Subject: Pneumatic four-bar knee for our limb-fitting clinics

We fit and look after above-knee prostheses in our own clinics, and we repair the knees ourselves for as long as they are worn. We want a four-bar pneumatic knee for people who walk at an easy to fairly brisk pace. We expect to fit 500 a year.

The wearer may weigh up to 125 kg. Under body weight the straight knee must stay straight. It should swing through about 65 degrees in a level step, come straight without a bang, and bend at least 130 degrees for sitting and kneeling. Sitting back on both heels puts 150 N m on the folded knee.

It must pass ISO 10328. That means 4,900 N down on the top connector without breaking. On a line 72 mm ahead of the shin tube's axis it means 2,260 N without yielding, 4,425 N without breaking, and three million load cycles.

Above, it meets our socket adapters with the usual four-sided male pyramid, about 17 mm across at its widest with faces leaning 15 degrees, on a 25 mm radius dome. Below, it takes a 30 mm shin tube with a bore of 25 mm or more. It is worn under trousers. Standing straight, keep it within 235 mm high, 60 mm wide and 90 mm front to back, and under 1.1 kg.

Our prosthetists must be able to set four things with ordinary hexagon keys, each without upsetting the others: resistance to bending, resistance to straightening, help in straightening, and steadiness in standing. Our workshop has hand tools and a bench press, and must be able to change seals, bearings and valves with them. Expect rain, sweat and street dust.

As a maker of limb parts you will have machining, grinding, sheet work, welding, moulding, printing and composites within reach, and suppliers of castings, forgings, heat treatment, plating, springs, seals and bearings.

---

**Where the wearer's weight goes**

I measure x rearward from the tube axis and z up from the underside of the knee. The pivots are A (-6, 182) and B (-15.5, 127.5) on the front link, and C (16.5, 125.5) and D (16.5, 173) on the rear link. The lines of the two links meet at (16.5, 311), 129 mm above A. The pyramid stands at x = -21, 37.5 mm ahead of that point, so body weight straightens the knee with 1,250 N × 0.0375 m = 47 N m.

The forefoot load sizes the linkage. It acts 88.5 mm ahead of C, and the front link's line passes 31.9 mm from C.

- Front link: 4,425 × 88.5 / 31.9 = 12.3 kN in compression, or 6.3 kN at 2,260 N.
- Pin D: 7.9 kN at 2,260 N.
- Extension stop, 13.3 mm from D: 3.8 kN at 2,260 N.

**Four choices that shape the knee**

| Question | Chosen | Alternative | Why it loses |
|---|---|---|---|
| Place of the air cylinder | In the shin, on the tube axis | Separate cylinder behind the pivots | 28 mm bore with 2 mm walls: 48 + 26.5 + 32 = 106.5 mm deep, against 90 |
| What drives the piston | The head | The rear link | It leans 44° forward at 90° of bend but 29° at 145°, so the piston would reverse |
| Air control | A needle and a check valve for each direction | One needle for both | One setting would change the other |
| Extension stop | Soft ring round a steel post | Ring alone | 3.8 kN on 157 mm² is 24 MPa at proof load |

**Carrying 12 kN in a narrow knee**

Head and shin are 38 mm wide at the pivots. The front link's cheeks are 3.9 mm thick and 39.2 mm apart, joined in front by a kneecap. Each axle is 10 mm. Where it enters the far cheek 6.1 kN acts on 50 mm², which is 122 MPa in shear. Bending inside the bearings is worse, an estimated 550 MPa. Two HN1010 needle bearings per front pivot have a static rating of 22 kN, 3.5 times the 6.3 kN at proof load if they share evenly.

The rear pivots use 8 mm pins in PTFE-lined bushes. At D, 7.9 kN on 2 × 8 × 6 mm gives 82 MPa.

**Stopping at both ends**

When the knee straightens, the ring gives 0.35 mm and then the domed post lands. The stop is a screw, so it also sets stance: 0.5 mm a turn at 13.3 mm from D is 2.15° there, and about 0.55° at the knee, because D turns 3.9 times as fast near straight.

At 145° the rear link's flanges lie on two lands of the head, about 50 mm² in all. The 150 N m at the knee is 238 N m at D, about 16 kN on the lands and 320 MPa. Two sunk bumpers touch about 5° earlier at D.

**Driving and damping the swing**

No motor is needed. The wearer's thigh turns the head, whose crank pin E (14.5, 185) pushes the piston rod through a drive link. A straight link from E to the rod would pass 5.5 mm from D's centre, but half its width plus the hub's neck needs 9.75 mm. It therefore hooks round behind D. Full bend moves the piston 29 mm, and a 65° step uses 21 mm.

The assist spring has a rate of 1.88 N/mm and is shortened 26.5 mm with the knee straight. That gives 50 N, rising to 104 N at full bend. Air and spring together should resist with about 3 N m, an estimate to be tested.

There are no cables or hoses. Air leaves the foot of the sleeve, rises through a 0.38 mm gap round it and reaches two drilled passages. Each joins the chamber over the piston through a check valve and a needle, one passage for each direction of flow. At the 15 bar rating the sleeve's 1 mm wall sees 1.5 × 14 / 1 = 21 MPa.

**Materials and processes at 500 a year**

This volume suits machining from bar, billet and plate. The rear link is the exception: its hub and bridge lie inside a 14.4 mm channel, so it is investment cast and only its working faces are machined.

| Pieces | Material | Process |
|---|---|---|
| Shin body, head | 7075-T6 | Milled, hard anodised |
| Front link | 7075-T6 | Milled, anodised |
| Rear link | 420 stainless | Investment cast, hardened, bores finished |
| Drive link | 420 stainless | Laser cut, edges milled, hardened, ground |
| Pyramid | 420 stainless | Turned, flats milled, hardened, spigot ground, polished |
| Axles | 16MnCr5 | Turned, case-hardened, ground, nickel plated |
| Rear pins, piston rod | 420 stainless | Turned, hardened, ground |
| Axle screws, stop screw | 420 stainless | Turned, hardened |
| Cylinder sleeve | 6061-T6 | Turned, bore honed, hard anodised |
| Piston, gland, plug, spacers, tube liner | 6061-T6 | Turned |
| Needles, valve carriers | 303 stainless | Turned |
| Spring adjuster | Brass | Turned |
| Washers, spring guide | Acetal | Turned |
| Assist spring | Spring steel | Coiled |
| Bumpers, stop pellet | TPU | Cut from stock |

Bearings, bushes, needle rollers, check cartridges, seals, wiper, guide ring, clip, dowel, spring pin and standard screws are bought.

**Building it and opening it again**

1. Valve carriers, bearings, gland, sleeve and needles go into the shin.
2. The rod enters from above. Piston, spring and plug follow from below.
3. The rear link, drive link and completed head are pinned on.
4. The front link slides on from the front, then its axles are pressed in and closed with screws.
5. The tube liner and clamp screw come last.

The piston seal comes out from below with the linkage in place. The gland's widest part is 27.9 mm and passes the 28 mm sleeve, so with the piston out it unscrews downward off the rod's foot, and the rod seal can be changed with sleeve and linkage in place. The valve carriers unscrew once the rear link is off.

**Check against the brief**

The model that follows still has the thin-walled eye on the rear link, the thin stop screw and the spring seat that displaces air. All three must change, as said below, before a knee is released.

- **Height, width, depth:** met at 211, 52.1 and 80 mm, against the 235, 60 and 90 mm allowed under trousers.
- **Mass under 1.1 kg:** met on the 875 g design figure. A piece-by-piece estimate is nearer 940 g, also inside.
- **130° of bend:** met, 145°.
- **Straight under body weight:** met with the weight straight down through the pyramid, 47 N m towards straight. Heel strike, where the load leans, is to be tested, once its line has been drawn against the point where the links' lines meet, over the stop's range of settings.
- **65° swing, quiet finish:** to be tested. Estimated swing is 55 to 74° as preset, depending on pace.
- **150 N m folded:** to be tested, with 320 MPa on the lands. Pin D then carries about 11 kN, so its bending has to be worked out together with the new lands.
- **4,900 N on the pyramid:** to be tested. The front link carries 5.8 kN.
- **Forefoot loads of 2,260 and 4,425 N:** missed at 4,425 N, to be tested at 2,260 N. The stop screw's neck is a weak spot, at an estimated 800 MPa with bending at 2,260 N. At 4,425 N that becomes about 1,570 MPa, close to where hardened 420 breaks, so the screw must be thicker. An M6 with a 5.3 mm neck would bring it down to about 900 MPa. But the screw's axis passes 10.4 mm from A, which leaves 10.4 − 7 − 2.5 = 0.9 mm of metal between bearing seat and thread with the M5 and only 0.4 mm with an M6, and the rear link's thicker eye wants room on the other side. The screw's size and place, the bearing's wall and the eye have to be worked out together.
- **Three million cycles:** missed, as no clear margin can be shown. The rear link's upper eye has the least margin: an estimated 620 MPa at its mouth, against about 630 in fatigue. That is too close for a casting whose break drops the wearer: the eye needs a thicker wall, sized for a clear fatigue margin before the test, and the head, which clears the eye by only 0.5 mm in front, must give it room. The lands that meet the same flanges at full bend have to be placed anew with it.
- **Pyramid and 30 mm tube:** met. The pyramid is 16.9 mm across its flats at the widest, with 15° faces on a 25 mm radius dome. The liner gives the tube 0.07 mm of play, and the plug's 24 mm cup enters a 25 mm bore.
- **Four separate settings by key:** missed in part. All four turn by key, but raising the spring's seat by its full 4 mm also takes 346 mm² × 4 mm = 1.4 cm³ of air space from under the piston, which stiffens bending. The adjuster must be changed so that it moves the seat without altering the air space. That takes a screw that turns in place and lifts a seat with air on both sides. How the seat is kept from turning, where the screw is sealed, and what the air under the seat does to the swing have to be worked out. Three take a 2.5 mm key from outside. The spring takes a 5 mm key from below, inside the shin tube, so an ordinary key reaches it only with the tube taken off. That stays open: the new adjuster should be reached from outside, or the clinics must say whether they can work this way.
- **Own-workshop repair:** met with keys, a press and a long 21 mm socket thin enough to enter the 28 mm sleeve, though reaching the check valves means taking the links off. That socket has room for only 1.9 mm of wall at the corners, so it must be supplied with the knee.
- **Rain, sweat, dust:** to be tested. The rod has a wiper and its well a drain, but the linkage is open. The front pivots' bearing steel sits behind unsealed washers, so seals and greasing for it have to be settled first.
- **500 a year:** met by the processes above, at about ten knees a week.

design.py (build123d, millimetres) builds the pieces and their assembly, and ends with product, the parts list, where each made piece names the folder of its shop programs. Its other words: bodies: what moves as one, the first standing still; joins: how the copies of a body hold; joints: a tree, each at 0 in the pose drawn; after: joints that move first; holds_by: the pair that keeps a setting, or hand, or load; flexible: thin and springy; stops: copies that meet at the end of a range; loops: pins that close a linkage; springs: their two ends; order: each copy with the way it comes from, and how far; show: about six seconds of the product at work; stands: false if it is held, hung or bolted down; mounted: what a wall, door or bench holds; comes_out: pulls right out; bends: pressed aside as the other moves; part_of: the larger machine; carries: the load of its use; yearly: how many are made in a year; spec: the ratings, loads, sizes and flows of such a product; drives: what moves each axis. Part 1 of 2:

FILE: design.py
"""Four-bar pneumatic prosthetic knee, standing straight. x runs rearward, y across, z up the shin tube."""
import math

from build123d import *

# Linkage: pivots as (x, z)
A, B, C, D = (-6, 182), (-15.5, 127.5), (16.5, 125.5), (16.5, 173)  # upper front, lower front, lower rear, upper rear
E, F = (14.5, 185), (0, 139.5)  # crank pin in the head, pin of the piston rod
FLEXION = 145
WIDTH, FORK = 38, 22  # over and between the lugs of head and shin
PIN, PIN_D = 8, 7.98  # rear pivots; f7 in wrapped bushes
AXLE_BORE, AXLE_D = 10, 9.99  # front pivots; h6 under needle rollers
RUN, PRESS, UNDERSIZE = 0.03, 0.03, 0.02  # running play; interference; by how much a hole for a dowel or a drawn cup is reamed small
EDGE, SMALL_EDGE, BLEND = 0.5, 0.3, 1  # edge breaks and lead-ins; the rounded edges of head and shin
BEARING_D, BEARING_L, BEARING_BORE = 14, 10, 10.02  # full-complement drawn-cup needle bearing HN1010
BEARING_SEAT = BEARING_D - UNDERSIZE  # R6, as in light metal
AXLE_WASHER_T, WASHER_PROUD, END_PLAY = 1.5, 0.5, 0.1  # pressed into the bearing seats, proud of head and shin
WASHER_D, WASHER_T, WASHER_SUNK = 12, 1.5, 1  # pressed into the rear link
WASHER_GRIP, WASHER_CLEAR = 0.08, 0.2  # a washer's interference in its seat and its play on the pin
BUSH_D, BUSH_L, BUSH_BORE, BUSH_OVERSIZE = 10, 6, 8.02, 0.05  # wrapped bush to ISO 3547
LINK_PIN, LINK_PIN_L, LINK_BUSH_D, LINK_BUSH_L = 4, 11.8, 5.5, 4  # needle rollers to DIN 5402 in wrapped bushes, at E and F
ACCESS = 4.5  # hole in the head's lobes, for the crank pin
EAR_EDGE = 0.2  # lead-in behind that hole


def seen_from(origin, point):
    return point[0] - origin[0], point[1] - origin[1]


# Shin body. Outlines are circles (x, z, radius) joined by their tangents; a negative radius is hollow.
BAND_D, BAND_Z, BAND_EDGE, BAND_COVE, BARREL_D, BARREL_TOP, STEP = 41, (2, 16), 1.5, 3.2, 40, 34.5, (1.5, 2.5)
SHIN_FRONT, SHIN_BACK, BOSS_R, LUG_R = -21.5, 19, 11, 10
SHIN_OUTLINE = [(SHIN_FRONT, 37.5, 0), (-16, 36, 0), (SHIN_BACK, BARREL_TOP - 1, 0), (SHIN_BACK + 200, 49, -200), (42.2, 73, -22), (17.2, 92, 9),
                (37, 108, -16), (*C, LUG_R), (*B, BOSS_R), (SHIN_FRONT - 30, 106, -30)]
SHIN_HALF = 19.4  # half width of the swept body, on which the side flats are cut
SHIN_ROWS = [  # z, scoop x, rib tip x, rib centre y, rib radius, rear corner's centre x and radius
    (32, -19.2, -21.8, 11.3, 3, 0.6, 19), (44, -19.6, -21.8, 10.9, 4.1, 0.7, 19), (60, -20.1, -21.8, 10.3, 5.9, 1.8, 18.5),
    (72, -20.5, -21.8, 9.8, 7.3, 3.6, 17.5), (80, -20.8, -21.8, 9.5, 8.2, 6.6, 16), (84, -20.9, -21.8, 9.3, 8.7, 8.9, 15.2),
    (88, -21.1, -21.8, 9.1, 9.2, 11.4, 15), (92, -21.2, -21.8, 8.9, 9.7, 12.4, 15), (96, -21.3, -21.8, 8.7, 10.2, 11.4, 15),
    (100, -21.4, -21.8, 8.6, 10.6, 9.1, 15), (104, -21.7, -21.8, 8.6, 10.8, 7.8, 15), (108, -21.9, -21.9, 8.9, 10.5, 8.9, 14),
    (112, -22.5, -22.5, 10.4, 9, 12.1, 12), (116, -23.7, -23.7, 13.4, 6, 17, 9), (120, -25.6, -25.6, 16.4, 3, 22.5, 6.5),
    (124, -27.6, -27.6, 17.4, 2, 26, 5), (128, -28.5, -28.5, 17.4, 2, 27, 5), (140, -28.5, -28.5, 17.4, 2, 27, 5)]
ROW_STEP = 4
PANEL = [(-6.7, 48.5, 1.8), (61.2, 57, -60), (9.2, 92, 2.5), (20, 106, -14.3), (11.2, 120.6, 2), (-5, 121.3, 2), (-8.4, 116.5, 2), (-28, 105, -20)]
PANEL_DEPTH, PANEL_FILLET = 1.8, 1.5
CLAMP_SCREW, CLAMP_SCREW_L, CLAMP_X, CLAMP_END, CLAMP_END_HALF, CLAMP_END_R = 6, 14, 25.5, 32, 6, 6.5
CLAMP_Z = sum(BAND_Z) / 2
CLAMP_SEAT_Y, CLAMP_SEAT_D, CLAMP_CLEAR = 5.5, 10.5, 6.6
SLIT, SAW_D, SAW_AT = 1.6, 50, (39, 11)
SOCKET_D, SOCKET_TOP = 34, 32
PLUG_THREAD, PLUG_THREAD_TOP, PLUG_CORE_TOP, FINE = 33, 39, 40.5, 1  # M33 x 1
GALLERY_D, GALLERY_TOP, LEAD_IN = 30.8, 86.5, 30  # takes the plug's seal, and above it leads the air round the sleeve up to the valves
SLEEVE_SEAT, SLEEVE_Z = 30, (46.5, 93)  # the sleeve is pressed up to a shoulder
BORE, ROOF = 28, 98  # air cylinder: the sleeve, honed and hard anodised, and the upper chamber over it
GLAND_THREAD, GLAND_THREAD_TOP, GLAND_CORE_TOP, WELL_D = 22, 105.7, 107.2, 15  # M22 x 1
DRAIN_D, DRAIN_Z = 2.5, 105.4  # lets water out of the well, on the far side
POCKET_FRONT, POCKET_FLOOR, POCKET_R = -7.6, 117.5, 3.5
POCKET_BEVEL_Z = 136.5  # above it the pocket's front wall and corners are bevelled, clear of the rear link in mid swing
POCKET_BACK, POCKET_BACK_Z = 22.5, 110  # a flat takes the sharp rear edge off the pocket's floor
LOCK_SCREW, LOCK_SCREW_L, LOCK_Y = 4, 5, 15  # the screws lie deep in their holes
VALVE_Y, VALVE_Z = 6.5, 95
PASSAGE_AT, PASSAGE_LEAN = (15.5, 7.6), 5  # from the pocket's floor each passage leans outward, past the side of its needle
PASSAGE_THREAD, PASSAGE_PITCH, PASSAGE_THREAD_L = 5, 0.5, 11  # for the valve carrier
PASSAGE_BORE_L, PASSAGE_MOUTH, PASSAGE_MOUTH_L = 4.2, 6, 0.4  # over the thread lie a bore like a needle's, for the carrier's seal, and its lead-in
PASSAGE_SEAT_L, PASSAGE_D, PASSAGE_L = 25.5, 4, 33  # depth of the step that the carrier seals on; bore and depth below it
PORT_W, PORT_D, PORT_R = 2, 25, 5  # scallops that open the passages into the top of the gallery
ORIFICE, SEAT_X = 1.2, 14.5
NEEDLE_THREAD, NEEDLE_PITCH, NEEDLE_THREAD_X, NEEDLE_BORE = 3, 0.35, 16.3, 5.6
NEEDLE_MOUTH, NEEDLE_MOUTH_X = 6.4, 24  # wider than the seal, which enters over a lead-in

# Head, about pivot A
HEAD_D, HEAD_E = seen_from(A, D), seen_from(A, E)
HEAD_TOP, NOSE_X, PYRAMID_X = 11, -18.5, -15
HEAD_OUTLINE = [(-38, HEAD_TOP, 0), (-19.5, -3.5, 18.5), (1, 25, 49.7), (19, -8.3, 12), (*HEAD_D, 8.7), (27.7, 1.8, -3), (*HEAD_E, 4),
                (16.3, 9.2, -3), (2, HEAD_TOP - 20, 20)]
# between the lugs the top face runs on backward, as a buttress for the flexion stop
BUTTRESS_OUTLINE = [*HEAD_OUTLINE[:-2], (21.1, 10.1, -3), (17, HEAD_TOP - BLEND, BLEND)]
HEAD_ROOMS, ROOM_R = [(-2, -10), (15, -1.3), (24.7, 2)], 3.5  # (front wall, roof) for the rear link's nose, its eye, and its bridge at full flexion
EAR_GAP, DRIVE_GAP = 4.5, 5.5  # beside and between the two ears
DRIVE_GAP_ENDS = [(13.5, 4.5), (16.8, HEAD_ROOMS[1][1])]  # (x, floor) for the drive link's hook and for its eye
STOP_LEAN, STOP_X = 10, 10.4  # the extension stop's axis passes behind bearing A; its heights are measured along it, from A
STOP_SCREW, STOP_PITCH, STOP_SCREW_L, STOP_THREAD_Z, STOP_CORE_Z, STOP_KEY_D = 5, 0.5, 8.7, 2.2, 3.2, 3.2
STOP_SEAT_D, STOP_SEAT_Z, STOP_RISE, STOP_FOOT_T = 15.6, -7.4, 0.8, 2  # as set, the foot can rise so far
STOP_PAD_D, STOP_PAD_L, STOP_POST, STOP_SQUEEZE = 15, 4, 5, 0.35  # a steel post in the bumper takes over after this squeeze
STOP_CROWN = 16  # the post's end is domed, so that it bears near the screw's axis at every setting
PELLET_D, PELLET_DEPTH, PELLET_PROUD, PELLET_Z = 2, 2.2, 0.2, 4.2  # locks the stop screw's thread
FLEX_PAD_D, FLEX_PAD_L, FLEX_PAD_AT, FLEX_SQUEEZE, FLEX_RELIEF = 4, 6, 8.5, 0.6, 1.3  # sunk between pivot D and the lands that stop flexion
SPIGOT_D, SPIGOT_L, BOLT, BOLT_L, BOLT_SEAT, BOLT_SEAT_D, BOLT_CLEAR = 14, 12, 10, 20, -11, 17, 10.5
DOWEL, DOWEL_L, DOWEL_R, DOWEL_UP = 4, 8, 11.5, 2.5

# Front link, about pivot B
FRONT_A = seen_from(B, A)
FRONT_LEAN = math.degrees(math.atan2(*FRONT_A))
FRONT_WIDTH, CHEEK_GAP = 47, WIDTH + 2 * (WASHER_PROUD + END_PLAY)
FRONT_OUTLINE = [(0, 0, 10), (30.3, 26, -24), (*FRONT_A, 10.5), (-31.4, 42.6, 1), (11.3, 38, 40)]
CAP_FRONT, CAP_R = -40.6, 18  # the kneecap's rounded corners run along the link
CAP_INSIDE, CAP_INSIDE_R, FLOOR_AT, FLOOR_LEAN, FLOOR_FILLET = -37.3, 11.5, -8.5, 25, 5.5
NOTCH_AT, NOTCH_LEAN = 11.8, 48  # lower edge of the kneecap, clear of the shin's boss
SLOT_L, SLOT_W, SLOT_ANGLE, SLOT_X, SLOT_Z, SLOT_PITCH, SLOTS = 16, 4.5, 30, -5, 19.5, 14, 3

# Rear link, about pivot C
REAR_L, REAR_R, REAR_WIDTH, CHANNEL = D[1] - C[1], 7, FORK - 2 * (WASHER_T - WASHER_SUNK + END_PLAY), 14.4
REAR_NOSE = [(-REAR_R - 3.3, REAR_L - 0.5, -3), (-20.3, REAR_L - 6.5, 1.5), (-18.8, REAR_L - 8.9, 2.4)]
REAR_OUTLINE = [(0, 0, REAR_R), (0, REAR_L, REAR_R), *REAR_NOSE, (-REAR_R - 12, 24, -12)]
REAR_BOSS_R, REAR_BOSS_FILLET = 6.2, 2.5  # the lower boss blends into both flanges
REAR_HUB_R, REAR_NECK_R, REAR_NECK_W, REAR_FILLET = 6.2, 5, 6.6, 0.7  # between the flanges; the drive link passes the neck
BRIDGE = [(0, REAR_L, REAR_NECK_R), (-8.3, REAR_L - 1, -3), (-25, REAR_L - 4, 0), (-25, REAR_L - 11.2, 0), (-8, REAR_L - 11.2, 0)]
LANDING_D, LANDING_AT = 17, (0.3, 0, -0.1)  # flat for the extension bumper, placed from the middle of the bumper's face
LANDING_TILT = 5  # it falls toward the nose, so that the stop screw is pushed along its axis once the bumper has given way
HUB_SCREW, HUB_SCREW_L, HUB_SCREW_Y, HUB_LOBE_AT, HUB_LOBE_R = 3, 3, 5.6, 4.3, 2.5  # locks the upper pin, behind the hook
HUB_SCREW_DIP = 20  # the screw enters from below the section of the eye that carries the wearer
HUB_FRAME = Location((0, HUB_SCREW_Y, REAR_L), (0, 90 + HUB_SCREW_DIP, 0))  # z is the screw's axis
HUB_LOBE = (HUB_LOBE_AT * math.cos(math.radians(HUB_SCREW_DIP)), REAR_L - HUB_LOBE_AT * math.sin(math.radians(HUB_SCREW_DIP)), HUB_LOBE_R)

# Drive link, about pin F
DRIVE_T, DRIVE_EDGE, DRIVE_D, DRIVE_E, EYE_R = 5, 0.4, seen_from(F, D), seen_from(F, E), 4.75
HOOK_OUTSIDE, HOOK_INSIDE = (DRIVE_D[0] - 0.5, DRIVE_D[1] - 0.6, 11.8), (*DRIVE_D, -6.5)
DRIVE_OUTLINE = [(0, 0, EYE_R), (23.6, 1.6, -16), HOOK_OUTSIDE, (22.4, 46.4, -3), (*DRIVE_E, EYE_R), HOOK_INSIDE, (16.6, 5.7, 17)]

# Pyramid, about the middle of its seat: the usual four-sided male pyramid of modular limb adapters, on its R25 dome
DOME_R, DOME_D, DOME_RIM = 25, 36, 0.7
PYRAMID_TOP, PYRAMID_FLATS, PYRAMID_ANGLE, PYRAMID_ROOT, PYRAMID_FILLET = 18, 17.5, 15, 7, 1.5
PYRAMID_BLANK, CROWN_R = [(8.3, 8.5), (9.7, 13.8), (7, PYRAMID_TOP)], 4.5  # (radius, height) of the turned corners
BOLT_THREAD_L, BOLT_CORE_L = 12.6, 15

# Axles and pins
HEAD_DIA, HEAD_T, HEAD_CHAMFER, HEX, HEX_DEPTH = 13, 2.5, (1.7, 1.2), 4, 2
AXLE_SEAT, AXLE_SEAT_L = AXLE_BORE + PRESS, (FRONT_WIDTH - CHEEK_GAP) / 2  # pressed into the near cheek, so that the axle cannot turn
HEAD_GAP = 0.1  # the axle is full size through the far cheek, and the screw seats on its end without pinching the link
AXLE_L = FRONT_WIDTH + HEAD_GAP
AXLE_SCREW, AXLE_SCREW_L, AXLE_RUN_OUT, AXLE_THREAD_L, AXLE_CORE_L, AXLE_COUNTERBORE = 6, 10, 1.5, 11.3, 13, (6.2, 2.5)
LOCK_GROOVE_D, LOCK_GROOVE_W = 7.2, 4.2
PIN_FLAT, PIN_FLAT_W = 3.7, 3.4  # for the hub screw, on the side of the upper pin that bending leaves unstressed

# Air cylinder; heights are over the floor
ROD_D, ROD_TOP, ROD_FLATS, ROD_SLOT, ROD_CROWN = 14, 145.5, 12, 5.4, 2.5
ROD_FLATS_Z, ROD_SLOT_Z, ROD_FILLET = 134, 134.3, 0.5  # the fork stays above the wiper over the whole stroke
ROD_LEAD_IN, ROD_LEAD_IN_L = 20, 1.6  # the rod goes down through wiper and seal with this end first
PISTON_Z, PISTON_D, ROD_SPIGOT, ROD_SPIGOT_L = (75.5, 87.5), BORE - 0.3, 8, 2.5
SPIGOT_SEAL, SPIGOT_SEAL_GAP = (5.5, 1), 0.75  # under the rod's spigot, round the piston screw
PISTON_SCREW, PISTON_SCREW_L, PISTON_CLEAR, ROD_THREAD_L, ROD_CORE_L = 5, 12, 5.5, 10.5, 12.5
SEAL, SEAL_GROOVE_D, SEAL_GROOVE_W, PISTON_SEAL_Z, PLUG_SEAL_Z = (24, 2), 24.4, 2.7, 85, 43.2  # the piston's ring is stretched on, and squeezed by a tenth
GUIDE_Z, GUIDE_D = (77, 81), 25
SLEEVE_GRIP, SLEEVE_COLLAR_L, SLEEVE_FLATS, SLEEVE_MOUTH = 0.04, 2, 29.8, 28.8  # a collar centres its foot, and air passes four flats on it
SPIGOT_FIT, PLUG_FIT = BORE - 0.1, GALLERY_D - 0.1  # gland and plug in their bores
PLUG_SEAL, PLUG_GROOVE_D = (27, 2), 27.5
GLAND_SEAL, GLAND_SEAL_GAP = (24, 1.5), 1.15  # a face seal under the roof
GLAND_Z, ROD_SEAL, ROD_SEAL_D, ROD_SEAL_Z, SMALL_GROOVE_W = (89.5, 104.2), (14, 1.5), 16.6, 91.4, 2
GLAND_BUSH_D, GLAND_BUSH_L, GLAND_BORE = 16, 8, 14.2
WIPER_D, WIPER_HEEL, WIPER_L, WIPER_LIP = 18, 2, 4, 13.7  # its heel lies in a closed groove, and its lip stands above the gland
WIPER_COLLAR_D, WIPER_COLLAR_T = 16.4, 1  # the groove's upper wall, which the bush passes
WIPER_Z = GLAND_Z[1] - WIPER_COLLAR_T - WIPER_HEEL
GLAND_HEX, GLAND_HEX_L = 21, 6.1
PLUG_Z, PLUG_FLANGE, PLUG_FLANGE_T, PLUG_THREAD_L = (9, 46), 33.8, 2, 6.5
CUP_D, CUP_BORE, CUP_FLOOR, CUP_HEX, CUP_HEX_L = 24, 21, 13.5, GLAND_HEX, 3  # it hangs inside the shin tube, whose bore is 25 or more
ADJUSTER_THREAD, ADJUSTER_END, ADJUSTER_HEAD, ADJUSTER_HEX, ADJUSTER_HEX_DEPTH = 10, 2.5, (15.5, 19.5), 5, 4
ADJUSTER_SEAL, ADJUSTER_GROOVE_D, ADJUSTER_TRAVEL = (18.5, 1.5), 18.6, (-2, 4)
CLIP, CLIP_D, CLIP_T, CLIP_MOUTH = 8, 16, 1, 7  # E-clip to DIN 6799 that ends the adjuster's travel
CLIP_Z = PLUG_Z[0] - ADJUSTER_TRAVEL[1] - CLIP_T
SPRING_GUIDE_D, SPRING_GUIDE_FOOT, SPRING_GUIDE_TOP, SPRING_GUIDE_RECESS = 16.3, 1, 48.5, (9.3, 5)  # it also sets the dead air
SPRING_D, SPRING_WIRE, SPRING_COILS, SPRING_FREE = 20.5, 1.9, 11, 91.5  # 50 N with the knee straight; a step takes the wire from 390 to 700 MPa
SPRING_SEAT_Z, PISTON_BOSS_D, PISTON_BOSS_Z = 85.5, 14, 82  # its top end lies in a ring round the boss for the piston screw
SPRING_Z = ADJUSTER_HEAD[1] + SPRING_GUIDE_FOOT
SPRING_L = SPRING_SEAT_Z - SPRING_Z

# Valves; a needle's places are measured from its tip
NEEDLE_L, NEEDLE_TIP, NEEDLE_STEM, NEEDLE_TAPER, NEEDLE_HEAD = 12.8, 0.9, 1.6, 8, NEEDLE_BORE - 0.1
NEEDLE_THREAD_AT, NEEDLE_HEAD_AT, NEEDLE_GROOVE_AT, NEEDLE_RELIEF, NEEDLE_HEX, NEEDLE_HEX_DEPTH = 3.8, 6.9, 8.05, 1, 2.5, 2
NEEDLE_SEAL, NEEDLE_GROOVE_W, NEEDLE_OPEN, NEEDLE_TURNS = (4, 1), 1.3, 0.5, 3  # open by so many turns as set, and at most
NEEDLE_WAIST, NEEDLE_PIN, NEEDLE_PIN_L, NEEDLE_PIN_DROP = (4.5, 9.3, 12.2), 1.5, 20, 3.1  # one spring pin lies in both waists and ends their travel
NEEDLE_SHUT_X = SEAT_X - (ORIFICE - NEEDLE_TIP) / 2 / math.tan(math.radians(NEEDLE_TAPER))
NEEDLE_X = NEEDLE_SHUT_X + NEEDLE_OPEN * NEEDLE_PITCH
NEEDLE_RESERVE = NEEDLE_PITCH  # the taper shuts first; the head lands a turn later, before a key can drive it through the seat
NEEDLE_BORE_X = NEEDLE_SHUT_X + NEEDLE_HEAD_AT - NEEDLE_RESERVE
NEEDLE_PIN_AT = (NEEDLE_SHUT_X + NEEDLE_WAIST[1] + NEEDLE_TURNS * NEEDLE_PITCH + math.sqrt((NEEDLE_PIN / 2) ** 2 - (NEEDLE_PIN_DROP - NEEDLE_HEAD / 2) ** 2),
                 VALVE_Z - NEEDLE_PIN_DROP)
CHECK_D, CHECK_L, CHECK_SEAT_L, CHECK_BORE, CHECK_ROOM, CHECK_BAR, BALL, BALL_LIFT = 2.5, 7, 2, 1, 2, 0.5, 1.4, 0.6
BALL_SEATED = CHECK_SEAT_L + math.sqrt(BALL ** 2 - CHECK_BORE ** 2) / 2
# each check valve sits in the nose of a carrier, and screws out with it; a carrier's places are measured down its passage
CARRIER_SUNK, CARRIER_SEAL_AT, CARRIER_HEAD_L, CARRIER_THREAD_L, CARRIER_L = 0.3, 2.1, 3.7, 9.7, 31.5
CARRIER_D, CARRIER_NOSE, CHECK_GRIP = 4.4, 3.8, 0.05
CARRIER_WAIST, CARRIER_WAY, CARRIER_WAY_AT = (3.4, 21, 24.2), 1.5, 22.6  # the air leaves or enters beside the needle

# Tube liner
TUBE_D, LINER_TOP, RIM_D, RIM_CHAMFER, LINER_SLIT = 30, 29.5, 37, 1.5, 2  # for the standard 30 mm shin tube; all above the rim
LINER_TURN = -57  # where its slit lies
LINER_SPRING, TUBE_PLAY = 0.08, 0.07  # turned oversize, the slit liner springs into the socket and stays there
LINER_D, LINER_BORE = SOCKET_D + LINER_SPRING, TUBE_D + TUBE_PLAY + LINER_SPRING

UP = (Align.CENTER, Align.CENTER, Align.MIN)
DOWN = (Align.CENTER, Align.CENTER, Align.MAX)
ACROSS = (90, 0, 0)  # turns a piece's z to -y, the near side


def linkage(flexion):
    """With the knee bent so far: the turn of the head on the rear link, and how far the piston has gone down."""
    def turned(v):
        c, s = math.cos(math.radians(flexion)), math.sin(math.radians(flexion))
        return v[0] * c + v[1] * s, v[1] * c - v[0] * s
    ad, ae = turned(HEAD_D), turned(HEAD_E)
    gap, front = (C[0] - ad[0] - B[0], C[1] - ad[1] - B[1]), math.dist(A, B)
    span = math.hypot(*gap)
    lean = math.atan2(gap[1], gap[0]) + math.acos((front ** 2 + span ** 2 - REAR_L ** 2) / (2 * front * span))
    a = B[0] + front * math.cos(lean), B[1] + front * math.sin(lean)
    rear = math.degrees(math.atan2(C[0] - a[0] - ad[0], a[1] + ad[1] - C[1]))
    rod = a[1] + ae[1] - math.sqrt(math.dist(E, F) ** 2 - (a[0] + ae[0] - F[0]) ** 2)
    return flexion + rear, F[1] - rod


KNEE_TURN = linkage(FLEXION)[0]
EAR_GAP_Y = (FORK - EAR_GAP) / 2
FLEX_LEAN = 180 - KNEE_TURN
FLEX_FRAME = Location((HEAD_D[0], 0, HEAD_D[1]), (0, FLEX_LEAN, 0))  # in the head: z runs along the rear link when the knee is fully bent
FLEX_PAD_FOOT = FLEX_SQUEEZE - REAR_R - FLEX_PAD_L
STOP_FRAME = Rot(0, STOP_LEAN, 0) * Pos(STOP_X, 0, 0)  # in the head: z is the stop screw's axis
STOP_Z = STOP_SEAT_Z - STOP_RISE
LANDING = STOP_FRAME * Pos(0, 0, STOP_Z - STOP_FOOT_T - STOP_PAD_L)  # in the head: the extension bumper's face
REAR_LANDING = Pos(-HEAD_D[0], 0, REAR_L - HEAD_D[1]) * LANDING * Location(LANDING_AT, (0, -LANDING_TILT, 0))


def belt(circles):
    """A face on XY, outlined anticlockwise by circles (x, y, radius) and the tangents between them."""
    pairs = list(zip(circles, circles[1:] + circles[:1]))
    ways = [math.atan2(b[1] - a[1], b[0] - a[0]) - math.asin((b[2] - a[2]) / math.dist(a[:2], b[:2])) for a, b in pairs]
    touch = lambda c, way: (c[0] + c[2] * math.sin(way), c[1] - c[2] * math.cos(way))
    with BuildSketch() as outline:
        with BuildLine():
            for k, (a, b) in enumerate(pairs):
                if a[2]:
                    side = math.copysign(1, a[2])
                    sweep = side * (side * (ways[k] - ways[k - 1]) % math.tau)
                    ThreePointArc(*(touch(a, ways[k] - sweep * f) for f in (1, 0.5, 0)))
                Line(touch(a, ways[k]), touch(b, ways[k]))
        make_face()
    return outline.sketch.face()


def half_section(points):
    """The face on XZ inside points (radius, z), to be revolved about z."""
    with BuildSketch(Plane.XZ) as section:
        Polygon(*points, align=None)
    return section.sketch.face()


def point_of(d, angle=118):
    """Height of a drill's point."""
    return d / 2 / math.tan(math.radians(angle / 2))


def drilled(d, depth, angle=118):
    """What a drill takes out, from z = 0 down."""
    with BuildPart() as hole:
        revolve(half_section([(0, 0), (0, -depth - point_of(d, angle)), (d / 2, -depth), (d / 2, 0)]))
    return hole.part


def socket_pilot(flats, depth):
    """Size and depth of the hole that a hexagon socket is broached from."""
    return flats + 0.1, depth + 0.4


def hex_socket(flats, depth):
    """A broached socket with its pilot hole, from z = 0 down."""
    with BuildPart() as socket:
        with BuildSketch():
            RegularPolygon(flats / 2, 6, major_radius=False)
        extrude(amount=-depth)
        add(drilled(*socket_pilot(flats, depth), 140))
    return socket.part


def lead_ins(d, half, size=SMALL_EDGE):
    """Chamfers for both mouths of a bore along z that ends at +-half."""
    with BuildPart() as cones:
        revolve(half_section([(0, half - size), (d / 2, half - size), (d / 2 + size, half), (0, half)]))
        mirror(about=Plane.XY)
    return cones.part


def side_edges(part):
    """The outlines of the two outermost flat faces across y."""
    faces = part.faces().filter_by(Plane.XZ).sort_by(Axis.Y)
    return faces[0].outer_wire().edges() + faces[-1].outer_wire().edges()


def shin_row(z):
    """The sizes of SHIN_ROWS at height z, on smooth curves that never overshoot them."""
    k = max(i for i, row in enumerate(SHIN_ROWS[:-1]) if row[0] <= z)
    rate = lambda i, n: (SHIN_ROWS[i + 1][n] - SHIN_ROWS[i][n]) / (SHIN_ROWS[i + 1][0] - SHIN_ROWS[i][0])

    def slope(i, n):
        p, q = rate(max(i - 1, 0), n), rate(min(i, len(SHIN_ROWS) - 2), n)
        return 2 * p * q / (p + q) if p * q > 0 else 0
    a, b = SHIN_ROWS[k:k + 2]
    h = b[0] - a[0]
    t = (z - a[0]) / h
    return [(1 + 2 * t) * (1 - t) ** 2 * a[n] + t * (1 - t) ** 2 * h * slope(k, n) + t * t * (3 - 2 * t) * b[n] + t * t * (t - 1) * h * slope(k + 1, n) for n in range(1, 7)]


def shin_section(z):
    """Across the shin: a scoop between two ribs in front, flanks that swell to the cylinder, round corners behind."""
    scoop, tip, rib_y, rib_r, rear_x, rear_r = shin_row(z)
    flank_x, flank_y = tip + rib_r, rib_y + rib_r
    with BuildSketch(Plane.XY.offset(z)) as section:
        with BuildLine():
            for s in (1, -1):
                Bezier((scoop, 0), (scoop, s * rib_y * 0.5), (tip, s * rib_y * 0.7), (tip, s * rib_y))
                RadiusArc((tip, s * rib_y), (flank_x, s * flank_y), s * rib_r)
                Bezier((flank_x, s * flank_y), (flank_x * 0.55, s * flank_y), (flank_x * 0.5, s * SHIN_HALF), (rear_x, s * SHIN_HALF))
                RadiusArc((rear_x, s * SHIN_HALF), (rear_x + rear_r, s * (SHIN_HALF - rear_r)), s * rear_r)
            Line((rear_x + rear_r, SHIN_HALF - rear_r), (rear_x + rear_r, rear_r - SHIN_HALF))
        make_face()
    return section.sketch.face()


CLAMP_PLAN = [(0, 0, BAND_D / 2), (CLAMP_END, -CLAMP_END_HALF, 0), (CLAMP_END, CLAMP_END_HALF, 0)]
CLAMP_SIDE = [(-BAND_D, BAND_Z[0], 0), (CLAMP_END - CLAMP_END_R - 0.1, BAND_Z[0] + CLAMP_END_R, CLAMP_END_R),
              (CLAMP_END - CLAMP_END_R - 0.1, BAND_Z[1] - CLAMP_END_R, CLAMP_END_R), (-BAND_D, BAND_Z[1], 0)]


def shin_skin():
    """The outside of the shin body."""
    with BuildPart() as barrel:
        with BuildSketch(Plane.XZ) as profile:
            Polygon((0, BAND_Z[1] - 1), (BARREL_D / 2 + BAND_COVE + EDGE, BAND_Z[1] - 1), (BARREL_D / 2 + BAND_COVE + EDGE, BAND_Z[1]), (BARREL_D / 2, BAND_Z[1]),
                    (BARREL_D / 2, BARREL_TOP), (BARREL_D / 2 - STEP[0], BARREL_TOP + STEP[1]), (0, BARREL_TOP + STEP[1]), align=None)
            fillet(profile.vertices().sort_by_distance((BARREL_D / 2, BAND_Z[1]))[0], BAND_COVE)
        revolve()
        extrude(Plane.XZ * belt(CLAMP_SIDE), BAND_D, both=True)
    with BuildPart() as band:
        extrude(Plane.XY.offset(BAND_Z[0]) * belt(CLAMP_PLAN), BARREL_TOP + STEP[1])
        chamfer(band.faces().sort_by(Axis.Z)[0].edges(), BAND_EDGE)
        add(barrel.part, mode=Mode.INTERSECT)
    with BuildPart() as skin:
        extrude(Plane.XZ * belt(SHIN_OUTLINE), WIDTH / 2, both=True)
        fillet(side_edges(skin.part).filter_by_position(Axis.Z, SHIN_OUTLINE[0][1], ROD_TOP), BLEND)
        loft([shin_section(z) for z in range(SHIN_ROWS[0][0], SHIN_ROWS[-1][0] + 1, ROW_STEP)], mode=Mode.INTERSECT)
        add(band.part)
    return skin.part


SIDES = (-1, 1)  # near, far
PASSAGES = [Location((PASSAGE_AT[0], s * PASSAGE_AT[1], POCKET_FLOOR), (s * PASSAGE_LEAN, 0, 0)) for s in SIDES]  # z is a passage's axis, from its mouth up
PASSAGE = [(PASSAGE_THREAD - PASSAGE_PITCH, PASSAGE_SEAT_L), (PASSAGE_D, PASSAGE_L)]  # (diameter, depth)
PORTS = [PORT_R * Vector(p.X, p.Y).normalized() for p in ((frame * Pos(0, 0, -PASSAGE_L)).position for frame in PASSAGES)]
NEEDLE_CORE = NEEDLE_THREAD - NEEDLE_PITCH


def passage_hole():
    """The stepped hole for a valve carrier, from z = 0 down: mouth, seal bore, thread, core hole and the way to the port."""
    with BuildPart() as hole:
        revolve(half_section([(0, -PASSAGE_THREAD_L), (PASSAGE_THREAD / 2, -PASSAGE_THREAD_L), (PASSAGE_THREAD / 2, -PASSAGE_BORE_L), (NEEDLE_BORE / 2, -PASSAGE_BORE_L),
                              (NEEDLE_BORE / 2, -PASSAGE_MOUTH_L - point_of(PASSAGE_MOUTH - NEEDLE_BORE, 2 * LEAD_IN)), (PASSAGE_MOUTH / 2, -PASSAGE_MOUTH_L),
                              (PASSAGE_MOUTH / 2, EDGE), (0, EDGE)]))
        for d, depth in PASSAGE:
            add(drilled(d, depth))
    return hole.part


def needle_seat():
    """The stepped hole for a needle, along z from the cylinder's axis: orifice, seat, thread, seal bore and mouth."""
    lead_in = (NEEDLE_MOUTH - NEEDLE_BORE) / 2 / math.tan(math.radians(LEAD_IN))
    with BuildPart() as hole:
        revolve(half_section([(0, BORE / 3), (ORIFICE / 2, BORE / 3), (ORIFICE / 2, SEAT_X), (NEEDLE_CORE / 2, SEAT_X + point_of(NEEDLE_CORE - ORIFICE)),
                              (NEEDLE_CORE / 2, NEEDLE_THREAD_X), (NEEDLE_THREAD / 2, NEEDLE_THREAD_X), (NEEDLE_THREAD / 2, NEEDLE_BORE_X),
                              (NEEDLE_BORE / 2, NEEDLE_BORE_X), (NEEDLE_BORE / 2, NEEDLE_MOUTH_X - lead_in), (NEEDLE_MOUTH / 2, NEEDLE_MOUTH_X),
                              (NEEDLE_MOUTH / 2, CLAMP_END), (0, CLAMP_END)]))
    return hole.part


def make_shin_body():
    with BuildPart() as panel:
        extrude(Plane.XZ.offset(WIDTH / 2 - PANEL_DEPTH) * belt(PANEL), 2 * PANEL_DEPTH)
        fillet(panel.faces().sort_by(Axis.Y)[-1].edges(), PANEL_FILLET)
        mirror(about=Plane.XZ)
    with BuildPart() as shin:
        add(shin_skin())
        add(panel.part, mode=Mode.SUBTRACT)
        # tube socket, plug thread, gallery, the sleeve's seat, upper chamber, gland thread and the well for the rod
        plug_core, gland_core, ramp = (PLUG_THREAD - FINE) / 2, (GLAND_THREAD - FINE) / 2, 1 / math.tan(math.radians(LEAD_IN))
        revolve(half_section([(0, BAND_Z[0]), (SOCKET_D / 2 + EDGE, BAND_Z[0]), (SOCKET_D / 2, BAND_Z[0] + EDGE), (SOCKET_D / 2, SOCKET_TOP),
                              (PLUG_THREAD / 2, SOCKET_TOP), (PLUG_THREAD / 2, PLUG_THREAD_TOP), (plug_core, PLUG_THREAD_TOP), (plug_core, PLUG_CORE_TOP),
                              (GALLERY_D / 2, PLUG_CORE_TOP + (plug_core - GALLERY_D / 2) * ramp), (GALLERY_D / 2, GALLERY_TOP),
                              (SLEEVE_SEAT / 2, GALLERY_TOP + (GALLERY_D - SLEEVE_SEAT) / 2 * ramp), (SLEEVE_SEAT / 2, SLEEVE_Z[1]), (BORE / 2, SLEEVE_Z[1]), (BORE / 2, ROOF),
                              (GLAND_THREAD / 2, ROOF), (GLAND_THREAD / 2, GLAND_THREAD_TOP), (gland_core, GLAND_THREAD_TOP), (gland_core, GLAND_CORE_TOP),
                              (WELL_D / 2, GLAND_CORE_TOP), (WELL_D / 2, POCKET_FLOOR), (0, POCKET_FLOOR)]), mode=Mode.SUBTRACT)
        # pocket between the lugs
        with BuildSketch(Plane.XY.offset(POCKET_FLOOR)):
            with Locations((POCKET_FRONT, 0)):
                RectangleRounded(2 * WIDTH, FORK, POCKET_R, align=(Align.MIN, Align.CENTER))
        extrude(amount=WIDTH, mode=Mode.SUBTRACT)
        with BuildSketch(Plane.XY.offset(POCKET_BEVEL_Z - EDGE)):
            with Locations((POCKET_FRONT + POCKET_R, 0)):
                SlotCenterToCenter(FORK - 2 * POCKET_R, 2 * (POCKET_R - EDGE), rotation=90)
        extrude(amount=POCKET_R, taper=-45, mode=Mode.SUBTRACT)
        with BuildSketch(Plane.YZ.offset(POCKET_BACK)):
            with Locations((0, POCKET_BACK_Z)):
                RectangleRounded(FORK, POCKET_FLOOR - POCKET_BACK_Z + POCKET_R, POCKET_R, align=(Align.CENTER, Align.MIN))
        extrude(amount=LUG_R, mode=Mode.SUBTRACT)
        with Locations(Location((0, 0, DRAIN_Z), ACROSS)):
            Cylinder(DRAIN_D / 2, WIDTH, align=DOWN, mode=Mode.SUBTRACT)
        # pivots
        for (x, z), d in ((B, BEARING_SEAT), (C, PIN)):
            with Locations(Location((x, 0, z), ACROSS)):
                Cylinder(d / 2, WIDTH, mode=Mode.SUBTRACT)
                add(lead_ins(d, WIDTH / 2), mode=Mode.SUBTRACT)
        with Locations(*[(C[0], s * LOCK_Y, C[1]) for s in (1, -1)]):
            Cylinder(LOCK_SCREW / 2, WIDTH, align=UP, mode=Mode.SUBTRACT)
        with Locations(*[(C[0], s * LOCK_Y, C[1] + LUG_R - EDGE) for s in (1, -1)]):
            Cone(LOCK_SCREW / 2, LOCK_SCREW / 2 + 3 * EDGE, 3 * EDGE, align=UP, mode=Mode.SUBTRACT)
        # air passages and needle seats
        with Locations(*PASSAGES):
            add(passage_hole(), mode=Mode.SUBTRACT)
        with Locations(*[(p.X, p.Y, GALLERY_TOP) for p in PORTS]):
            Cylinder(PORT_D / 2, PORT_W, align=DOWN, mode=Mode.SUBTRACT)
        with Locations(*[Location((0, s * VALVE_Y, VALVE_Z), (0, 90, 0)) for s in (1, -1)]):
            add(needle_seat(), mode=Mode.SUBTRACT)
        with Locations(Location((NEEDLE_PIN_AT[0], 0, NEEDLE_PIN_AT[1]), ACROSS)):
            Cylinder(NEEDLE_PIN / 2, WIDTH, mode=Mode.SUBTRACT)
        # clamp: screw from the far side, and the slit
        with Locations(Location((CLAMP_X, 0, CLAMP_Z), ACROSS)):
            Cylinder(CLAMP_SCREW / 2, BAND_D / 2, align=UP, mode=Mode.SUBTRACT)
            Cylinder(CLAMP_CLEAR / 2, BAND_D / 2, align=DOWN, mode=Mode.SUBTRACT)
        with Locations(Location((CLAMP_X, CLAMP_SEAT_Y, CLAMP_Z), ACROSS)):
            Cylinder(CLAMP_SEAT_D / 2, BAND_D / 2, align=DOWN, mode=Mode.SUBTRACT)
        with BuildSketch(Plane.XZ):
            with Locations((SAW_AT[0], SAW_AT[1] - SAW_D / 2)):
                SlotCenterToCenter(SAW_D, SAW_D, rotation=90)
        extrude(amount=SLIT / 2, both=True, mode=Mode.SUBTRACT)
    return shin.part


def head_plan():
    """The head from above: a half-round nose and straight sides."""
    return belt([(NOSE_X, 0, WIDTH / 2), (WIDTH, -WIDTH / 2, 0), (WIDTH, WIDTH / 2, 0)])


def make_head():
    with BuildPart() as nose:
        extrude(Plane.XY.offset(HEAD_TOP) * head_plan(), -2 * WIDTH)
        fillet(nose.faces().sort_by(Axis.Z)[-1].edges(), BLEND)
    with BuildPart() as head:
        extrude(Plane.XZ * belt(HEAD_OUTLINE), WIDTH / 2, both=True)
        fillet(side_edges(head.part), BLEND)
        extrude(Plane.XZ * belt(BUTTRESS_OUTLINE), FORK / 2, both=True)
        add(nose.part, mode=Mode.INTERSECT)
        # room for the rear link, and the gaps that leave two ears for the drive link
        for front, roof in HEAD_ROOMS:
            with BuildSketch(Plane.XY.offset(roof)):
                with Locations((front, 0)):
                    RectangleRounded(2 * WIDTH, FORK, ROOM_R, align=(Align.MIN, Align.CENTER))
            extrude(amount=-WIDTH, mode=Mode.SUBTRACT)
        for x, floor in DRIVE_GAP_ENDS:
            with BuildSketch(Plane.XY.offset(floor)):
                with Locations((x + WIDTH / 2, 0)):
                    SlotCenterToCenter(WIDTH, DRIVE_GAP)
            extrude(amount=WIDTH, mode=Mode.SUBTRACT)
        # flexion stop: the outer gaps end in two lands on the buttress, which meet the rear link's flanges; a bumper is sunk below each
        for s in (1, -1):
            with Locations(FLEX_FRAME * Location((-REAR_R, s * EAR_GAP_Y, FLEX_PAD_AT), (0, 90, 0))):
                Box(WIDTH, EAR_GAP, WIDTH, align=UP, mode=Mode.SUBTRACT)
                Cylinder(FLEX_PAD_D / 2, FLEX_PAD_L - FLEX_SQUEEZE, align=DOWN, mode=Mode.SUBTRACT)
            with BuildSketch(Plane(FLEX_FRAME * Location((-REAR_R, s * EAR_GAP_Y, 0), (0, 90, 0)))):
                SlotCenterToCenter(2 * FLEX_PAD_AT, EAR_GAP)
            extrude(amount=-FLEX_RELIEF, mode=Mode.SUBTRACT)
        # pivots
        for (x, z), d in (((0, 0), BEARING_SEAT), (HEAD_D, BUSH_D)):
            with Locations(Location((x, 0, z), ACROSS)):
                Cylinder(d / 2, WIDTH, mode=Mode.SUBTRACT)
                add(lead_ins(d, WIDTH / 2), mode=Mode.SUBTRACT)
        with Locations(Location((HEAD_E[0], 0, HEAD_E[1]), ACROSS)):
            Cylinder((LINK_PIN - UNDERSIZE) / 2, WIDTH, mode=Mode.SUBTRACT)
            add([lead_ins(LINK_PIN - UNDERSIZE, FORK / 2 - EAR_GAP, EAR_EDGE), lead_ins(ACCESS, WIDTH / 2)], mode=Mode.SUBTRACT)
        with Locations(*[Location((HEAD_E[0], s * EAR_GAP_Y, HEAD_E[1]), (-s * 90, 0, 0)) for s in (1, -1)]):
            Cylinder(ACCESS / 2, WIDTH, align=UP, mode=Mode.SUBTRACT)
        # seat of the pyramid, with its bolt and dowel
        with Locations((PYRAMID_X, 0, HEAD_TOP)):
            Cylinder(SPIGOT_D / 2, SPIGOT_L + EDGE, align=DOWN, mode=Mode.SUBTRACT)
            Cone(SPIGOT_D / 2, SPIGOT_D / 2 + EDGE, EDGE, align=DOWN, mode=Mode.SUBTRACT)
            Cylinder(BOLT_CLEAR / 2, WIDTH, align=DOWN, mode=Mode.SUBTRACT)
        with Locations((PYRAMID_X, 0, BOLT_SEAT)):
            Cylinder(BOLT_SEAT_D / 2, WIDTH, align=DOWN, mode=Mode.SUBTRACT)
        with Locations((PYRAMID_X - DOWEL_R, 0, HEAD_TOP)):
            add(drilled(DOWEL - UNDERSIZE, DOWEL_L - DOWEL_UP + 1), mode=Mode.SUBTRACT)
        # extension stop: the screw goes in from below, and its key from above
        with Locations(STOP_FRAME * Location((0, 0, STOP_SEAT_Z), (180, 0, 0))):
            Cylinder(STOP_SEAT_D / 2, WIDTH, align=UP, mode=Mode.SUBTRACT)
            Cylinder(STOP_SCREW / 2, STOP_THREAD_Z - STOP_SEAT_Z, align=DOWN, mode=Mode.SUBTRACT)
            add(drilled(STOP_SCREW - STOP_PITCH, STOP_CORE_Z - STOP_SEAT_Z, 140), mode=Mode.SUBTRACT)
            Cylinder(STOP_KEY_D / 2, WIDTH, align=DOWN, mode=Mode.SUBTRACT)
    return head.part


def cap_plan(front, width, radius):
    """The kneecap's section across the link, on a plane through pivot B."""
    with BuildSketch(Plane.XY.rotated((0, FRONT_LEAN, 0))) as plan:
        with Locations((front, 0)):
            RectangleRounded(4 * FRONT_WIDTH, width, radius, align=(Align.MIN, Align.CENTER))
    return plan.sketch.face()


def channel():
    """The room between the cheeks, behind the kneecap."""
    floor = Plane.YZ.rotated((0, -FLOOR_LEAN, 0)).offset(FLOOR_AT)
    with BuildPart() as room:
        extrude(cap_plan(CAP_INSIDE, CHEEK_GAP, CAP_INSIDE_R), 2 * FRONT_WIDTH, both=True)
        split(bisect_by=floor)
        fillet([e for e in room.faces().filter_by(floor)[0].edges() if e.center().Z > -FRONT_WIDTH], FLOOR_FILLET)
    return room.part


def make_front_link():
    with BuildPart() as link:
        extrude(Plane.XZ * belt(FRONT_OUTLINE), FRONT_WIDTH / 2, both=True)
        chamfer(side_edges(link.part), EDGE)
        extrude(cap_plan(CAP_FRONT, FRONT_WIDTH, CAP_R), 2 * FRONT_WIDTH, both=True, mode=Mode.INTERSECT)
        add(channel(), mode=Mode.SUBTRACT)
        with Locations(Plane.XY.rotated((0, NOTCH_LEAN - 90, 0)).offset(NOTCH_AT)):
            Box(2 * FRONT_WIDTH, CHEEK_GAP, FRONT_WIDTH, align=DOWN, mode=Mode.SUBTRACT)
        with BuildSketch(Plane.XZ):
            with Locations(*[(SLOT_X, SLOT_Z + k * SLOT_PITCH) for k in range(SLOTS)]):
                SlotOverall(SLOT_L, SLOT_W, rotation=SLOT_ANGLE)
        extrude(amount=FRONT_WIDTH, both=True, mode=Mode.SUBTRACT)
        cheeks = link.faces().filter_by(Plane.XZ).sort_by(Axis.Y)
        chamfer([edge for face in (cheeks[0], cheeks[-1]) for wire in face.inner_wires() for edge in wire.edges()], SMALL_EDGE)
        with Locations(*[Location((x, 0, z), ACROSS) for x, z in ((0, 0), FRONT_A)]):
            Cylinder(AXLE_BORE / 2, FRONT_WIDTH, mode=Mode.SUBTRACT)
            add(lead_ins(AXLE_BORE, FRONT_WIDTH / 2), mode=Mode.SUBTRACT)
    return link.part


def spool(radius, blend):
    """A boss along z between the rear link's flanges, with a fillet at each."""
    half = CHANNEL / 2
    with BuildPart() as boss:
        with BuildSketch(Plane.XZ) as profile:
            Polygon((0, 0), (radius, 0), (radius, half), (radius + blend + 1, half), (radius + blend + 1, half + 1), (0, half + 1), align=None)
            fillet(profile.vertices().sort_by_distance((radius, half))[0], blend)
            mirror(about=Plane.XZ)
        revolve()
    return boss.part


def rear_link_casting(width):
    """Two flanges, joined by the lower boss and by the upper hub with the bridge that meets the extension stop."""
    boss, hub = spool(REAR_BOSS_R, REAR_BOSS_FILLET), spool(REAR_HUB_R, REAR_FILLET)
    with BuildPart() as inside:
        add(Location((0, 0, REAR_L), ACROSS) * hub)
        extrude(Plane.XZ * belt([(0, REAR_L, REAR_HUB_R - EDGE), HUB_LOBE]), -CHANNEL)
        Box(2 * REAR_L, REAR_NECK_W, 4 * REAR_L, mode=Mode.SUBTRACT)
        extrude(Plane.XZ * belt(BRIDGE), CHANNEL, both=True)
        add(Location((0, 0, 0), ACROSS) * boss)
    with BuildPart() as window:
        with Locations((0, 0, REAR_L / 2)):
            Box(2 * REAR_L, CHANNEL, 2 * REAR_L)
        add(inside.part, mode=Mode.SUBTRACT)
    with BuildPart() as link:
        extrude(Plane.XZ * belt(REAR_OUTLINE), width / 2, both=True)
        add(window.part, mode=Mode.SUBTRACT)
    return link.part


REAR_BORES = [(0, BUSH_D), (REAR_L, PIN)]  # (z, diameter)
REAR_RECESS_Y = REAR_WIDTH / 2 - WASHER_SUNK


def make_rear_link():
    with BuildPart() as link:
        add(rear_link_casting(REAR_WIDTH))
        chamfer(side_edges(link.part), SMALL_EDGE)
        for z, d in REAR_BORES:
            with Locations(Location((0, 0, z), ACROSS)):
                Cylinder(d / 2, REAR_WIDTH, mode=Mode.SUBTRACT)
                add(lead_ins(d, REAR_RECESS_Y), mode=Mode.SUBTRACT)
            with Locations(*[Location((0, s * REAR_RECESS_Y, z), (-s * 90, 0, 0)) for s in (1, -1)]):
                Cylinder(WASHER_D / 2, WASHER_T, align=UP, mode=Mode.SUBTRACT)
        with Locations(REAR_LANDING):
            Cylinder(LANDING_D / 2, WIDTH, align=UP, mode=Mode.SUBTRACT)
        with Locations(HUB_FRAME):
            Cylinder(HUB_SCREW / 2, WIDTH, align=UP, mode=Mode.SUBTRACT)
    return link.part


DRIVE_EYES = [(0, 0), DRIVE_E]


def make_drive_link():
    with BuildPart() as link:
        extrude(belt(DRIVE_OUTLINE), DRIVE_T)
        chamfer(link.edges().filter_by(Plane.XY), DRIVE_EDGE)
        with Locations(*[(x, y, DRIVE_T / 2) for x, y in DRIVE_EYES]):
            Cylinder(LINK_BUSH_D / 2, DRIVE_T, mode=Mode.SUBTRACT)
            add(lead_ins(LINK_BUSH_D, DRIVE_T / 2), mode=Mode.SUBTRACT)
    return link.part


DOME_CENTRE = DOME_RIM - math.sqrt(DOME_R ** 2 - (DOME_D / 2) ** 2)
DOME_NECK = (PYRAMID_BLANK[0][0], DOME_CENTRE + math.sqrt(DOME_R ** 2 - PYRAMID_BLANK[0][0] ** 2))
PYRAMID_CORNER = (PYRAMID_FLATS / 2 - (PYRAMID_TOP - PYRAMID_ROOT) * math.tan(math.radians(PYRAMID_ANGLE)), 0, PYRAMID_ROOT)
SPIGOT_RELIEF = (SPIGOT_D - 0.4, -1, 0)  # run-out for the grinding wheel

def make_pyramid():
    with BuildPart() as flat:
        with Locations(Location(PYRAMID_CORNER, (0, PYRAMID_ANGLE, 0))):
            Box(DOME_D, DOME_D, DOME_D, align=(Align.MIN, Align.CENTER, Align.MIN))
        fillet(flat.edges().filter_by(Axis.Y).sort_by(Axis.X)[0], PYRAMID_FILLET)
    with BuildPart() as pyramid:
        with BuildSketch(Plane.XZ):
            with BuildLine():
                Polyline((0, PYRAMID_TOP), (0, -SPIGOT_L), (SPIGOT_D / 2 - RUN / 2 - EDGE, -SPIGOT_L), (SPIGOT_D / 2 - RUN / 2, EDGE - SPIGOT_L),
                         (SPIGOT_D / 2 - RUN / 2, SPIGOT_RELIEF[1]), (SPIGOT_RELIEF[0] / 2, SPIGOT_RELIEF[1]), (SPIGOT_RELIEF[0] / 2, 0),
                         (DOME_D / 2, 0), (DOME_D / 2, DOME_RIM))
                RadiusArc((DOME_D / 2, DOME_RIM), DOME_NECK, -DOME_R)
                Polyline(DOME_NECK, *PYRAMID_BLANK[:2])
                RadiusArc(*PYRAMID_BLANK[1:], -CROWN_R)
                Line(PYRAMID_BLANK[2], (0, PYRAMID_TOP))
            make_face()
        revolve()
        with PolarLocations(0, 4):
            add(flat.part, mode=Mode.SUBTRACT)
        with Locations(Location((0, 0, -SPIGOT_L), (180, 0, 0))):
            add(drilled(BOLT - 1.5, BOLT_CORE_L, 140), mode=Mode.SUBTRACT)
            Cylinder(BOLT / 2, BOLT_THREAD_L, align=DOWN, mode=Mode.SUBTRACT)
        with Locations(Location((-DOWEL_R, 0, 0), (180, 0, 0))):
            add(drilled(DOWEL + 0.1, DOWEL_UP + EDGE), mode=Mode.SUBTRACT)
    return pyramid.part


# Turned pieces: outside profiles as (radius, z), rising; grooves as (diameter, z from, z to)
AXLE_HEAD = [(HEAD_DIA / 2, 0), (HEAD_DIA / 2, HEAD_T - HEAD_CHAMFER[1]), (HEAD_DIA / 2 - HEAD_CHAMFER[0], HEAD_T)]
JOURNAL = AXLE_D / 2


def ends(radius, low, high, edge=EDGE):
    return [(radius - edge, low), (radius, low + edge), (radius, high - edge), (radius - edge, high)]


def groove(d, at, width):
    return d, at - width / 2, at + width / 2


def turned(profile, grooves=(), bore=0):
    """A profile revolved about z, less its grooves and a through bore."""
    with BuildPart() as piece:
        revolve(half_section([(bore / 2, profile[0][1]), *profile, (bore / 2, profile[-1][1])]))
        for d, low, high in grooves:
            revolve(half_section([(d / 2, low), (BAND_D, low), (BAND_D, high), (d / 2, high)]), mode=Mode.SUBTRACT)
    return piece.part


AXLE = [*ends(JOURNAL, -AXLE_L, 0, SMALL_EDGE)[:2], (JOURNAL, -AXLE_SEAT_L), (AXLE_SEAT / 2, SMALL_EDGE - AXLE_SEAT_L), (AXLE_SEAT / 2, 0), *AXLE_HEAD]
AXLE_RELIEF = [(AXLE_D - 0.4, -0.6, 0)]  # run-out for the grinding wheel, under the head, where the axle is not bent


def make_axle():
    with BuildPart() as axle:
        add(turned(AXLE, AXLE_RELIEF))
        with Locations((0, 0, HEAD_T)):
            add(hex_socket(HEX, HEX_DEPTH), mode=Mode.SUBTRACT)
        with Locations(Location((0, 0, -AXLE_L), (180, 0, 0))):
            add(drilled(AXLE_SCREW - 1, AXLE_CORE_L, 140), mode=Mode.SUBTRACT)
            add(drilled(*AXLE_COUNTERBORE, 140), mode=Mode.SUBTRACT)
            Cylinder(AXLE_SCREW / 2, AXLE_THREAD_L, align=DOWN, mode=Mode.SUBTRACT)
    return axle.part


AXLE_CAP = [(AXLE_SCREW / 2 - 0.7, -AXLE_SCREW_L), (AXLE_SCREW / 2, 0.7 - AXLE_SCREW_L), (AXLE_SCREW / 2, 0), *AXLE_HEAD]


def make_axle_screw():
    with BuildPart() as screw:
        add(turned(AXLE_CAP))
        with Locations((0, 0, HEAD_T)):
            add(hex_socket(HEX, HEX_DEPTH), mode=Mode.SUBTRACT)
    return screw.part


LOWER_PIN = UPPER_PIN = ends(PIN_D / 2, -WIDTH / 2, WIDTH / 2, SMALL_EDGE)
LOWER_PIN_GROOVES = [groove(LOCK_GROOVE_D, s * LOCK_Y, LOCK_GROOVE_W) for s in (-1, 1)]
SPACER_L = WIDTH + 2 * (WASHER_PROUD - AXLE_WASHER_T - BEARING_L)
SPACER, SPACER_BORE = ends(BEARING_D / 2 - 0.05, -SPACER_L / 2, SPACER_L / 2, SMALL_EDGE), AXLE_BORE + 0.5
WASHER = ends((WASHER_D + WASHER_GRIP) / 2, 0, WASHER_T, SMALL_EDGE)
AXLE_WASHER = ends((BEARING_SEAT + WASHER_GRIP) / 2, 0, AXLE_WASHER_T, SMALL_EDGE)
STOP_TIP = STOP_SQUEEZE - STOP_PAD_L - STOP_FOOT_T
STOP_RIM = STOP_TIP + STOP_CROWN - math.sqrt(STOP_CROWN ** 2 - (STOP_POST / 2 - SMALL_EDGE) ** 2)
STOP = [*ends(STOP_POST / 2, STOP_RIM, 0, SMALL_EDGE)[:2], (STOP_POST / 2, -STOP_FOOT_T), (STOP_PAD_D / 2, -STOP_FOOT_T), *ends(STOP_PAD_D / 2, 0, 0, SMALL_EDGE)[2:],
        (STOP_SCREW / 2, 0), *ends(STOP_SCREW / 2, 0, STOP_SCREW_L, SMALL_EDGE)[2:]]
STOP_RELIEF = [(STOP_SCREW - 0.7, 0, 1)]
PELLET = Location((0, STOP_SCREW / 2 - PELLET_DEPTH, PELLET_Z), (-90, 0, 0))  # in the stop screw: the floor of its hole


def make_stop_screw():
    with BuildPart() as screw:
        add(turned(STOP, STOP_RELIEF))
        with BuildSketch(Plane.XZ):
            with BuildLine():
                Polyline((0, STOP_TIP), (0, STOP_RIM), STOP[0])
                RadiusArc(STOP[0], (0, STOP_TIP), STOP_CROWN)
            make_face()
        revolve()
        with Locations((0, 0, STOP_SCREW_L)):
            add(hex_socket(NEEDLE_HEX, NEEDLE_HEX_DEPTH), mode=Mode.SUBTRACT)
        with Locations(PELLET):
            Cylinder(PELLET_D / 2, STOP_SCREW, align=UP, mode=Mode.SUBTRACT)
    return screw.part


def make_lower_pin():
    return turned(LOWER_PIN, LOWER_PIN_GROOVES)


def make_upper_pin():
    with BuildPart() as pin:
        add(turned(UPPER_PIN))
        with Locations((PIN_FLAT, 0, -HUB_SCREW_Y)):
            Box(PIN, PIN, PIN_FLAT_W, align=(Align.MIN, Align.CENTER, Align.CENTER), mode=Mode.SUBTRACT)
    return pin.part


def make_bearing_spacer():
    return turned(SPACER, bore=SPACER_BORE)


def make_thrust_washer():
    return turned(WASHER, bore=PIN + WASHER_CLEAR)


def make_axle_washer():
    return turned(AXLE_WASHER, bore=AXLE_BORE + WASHER_CLEAR)


# The rod stands on its shoulder, the piston on its skirt, the gland and the plug on their flanges
ROD_L, ROD_R = ROD_TOP - PISTON_Z[1], ROD_D / 2 - 0.02
ROD_FOOT = ROD_R - ROD_LEAD_IN_L * math.tan(math.radians(ROD_LEAD_IN))
ROD = [*ends((ROD_SPIGOT - RUN) / 2, -ROD_SPIGOT_L, 0, SMALL_EDGE)[:2], ((ROD_SPIGOT - RUN) / 2, 0), (ROD_FOOT, 0), (ROD_R, ROD_LEAD_IN_L), (ROD_R, ROD_L)]
ROD_EYES = (LINK_PIN + UNDERSIZE, LINK_PIN - UNDERSIZE)  # the pin slides through the near cheek and is pressed into the far one, against an anvil


def make_piston_rod():
    with BuildPart() as rod:
        add(turned(ROD))
        fillet(rod.faces().sort_by(Axis.Z)[-1].edges(), ROD_CROWN)
        with BuildSketch(Plane.YZ):
            with Locations(*[(s * (ROD_FLATS + ROD_D) / 2, ROD_FLATS_Z - PISTON_Z[1]) for s in (1, -1)]):
                RectangleRounded(ROD_D, ROD_L, ROD_FILLET, align=(Align.CENTER, Align.MIN))
            with Locations((0, ROD_SLOT_Z - PISTON_Z[1])):
                RectangleRounded(ROD_SLOT, ROD_L, ROD_FILLET, align=(Align.CENTER, Align.MIN))
        extrude(amount=ROD_D, both=True, mode=Mode.SUBTRACT)
        with Locations(Location((0, -ROD_FLATS / 2, F[1] - PISTON_Z[1]), ACROSS)):
            for d, depth in zip(ROD_EYES, (ROD_FLATS / 2, ROD_FLATS)):
                Cylinder(d / 2, depth, align=DOWN, mode=Mode.SUBTRACT)
            Cone(LINK_PIN / 2, LINK_PIN / 2 + SMALL_EDGE, SMALL_EDGE, align=DOWN, mode=Mode.SUBTRACT)
        with Locations(Location((0, 0, -ROD_SPIGOT_L), (180, 0, 0))):
            add(drilled(PISTON_SCREW - 0.8, ROD_CORE_L, 140), mode=Mode.SUBTRACT)
            Cylinder(PISTON_SCREW / 2, ROD_THREAD_L, align=DOWN, mode=Mode.SUBTRACT)
    return rod.part


PISTON_L, SPRING_SEAT_L, SKIRT_L = (z - PISTON_Z[0] for z in (PISTON_Z[1], SPRING_SEAT_Z, PISTON_BOSS_Z))
PISTON = ends(PISTON_D / 2, 0, PISTON_L)
PISTON_GROOVES = [(GUIDE_D, GUIDE_Z[0] - PISTON_Z[0] - 0.1, GUIDE_Z[1] - PISTON_Z[0] + 0.1), groove(SEAL_GROOVE_D, PISTON_SEAL_Z - PISTON_Z[0], SEAL_GROOVE_W)]
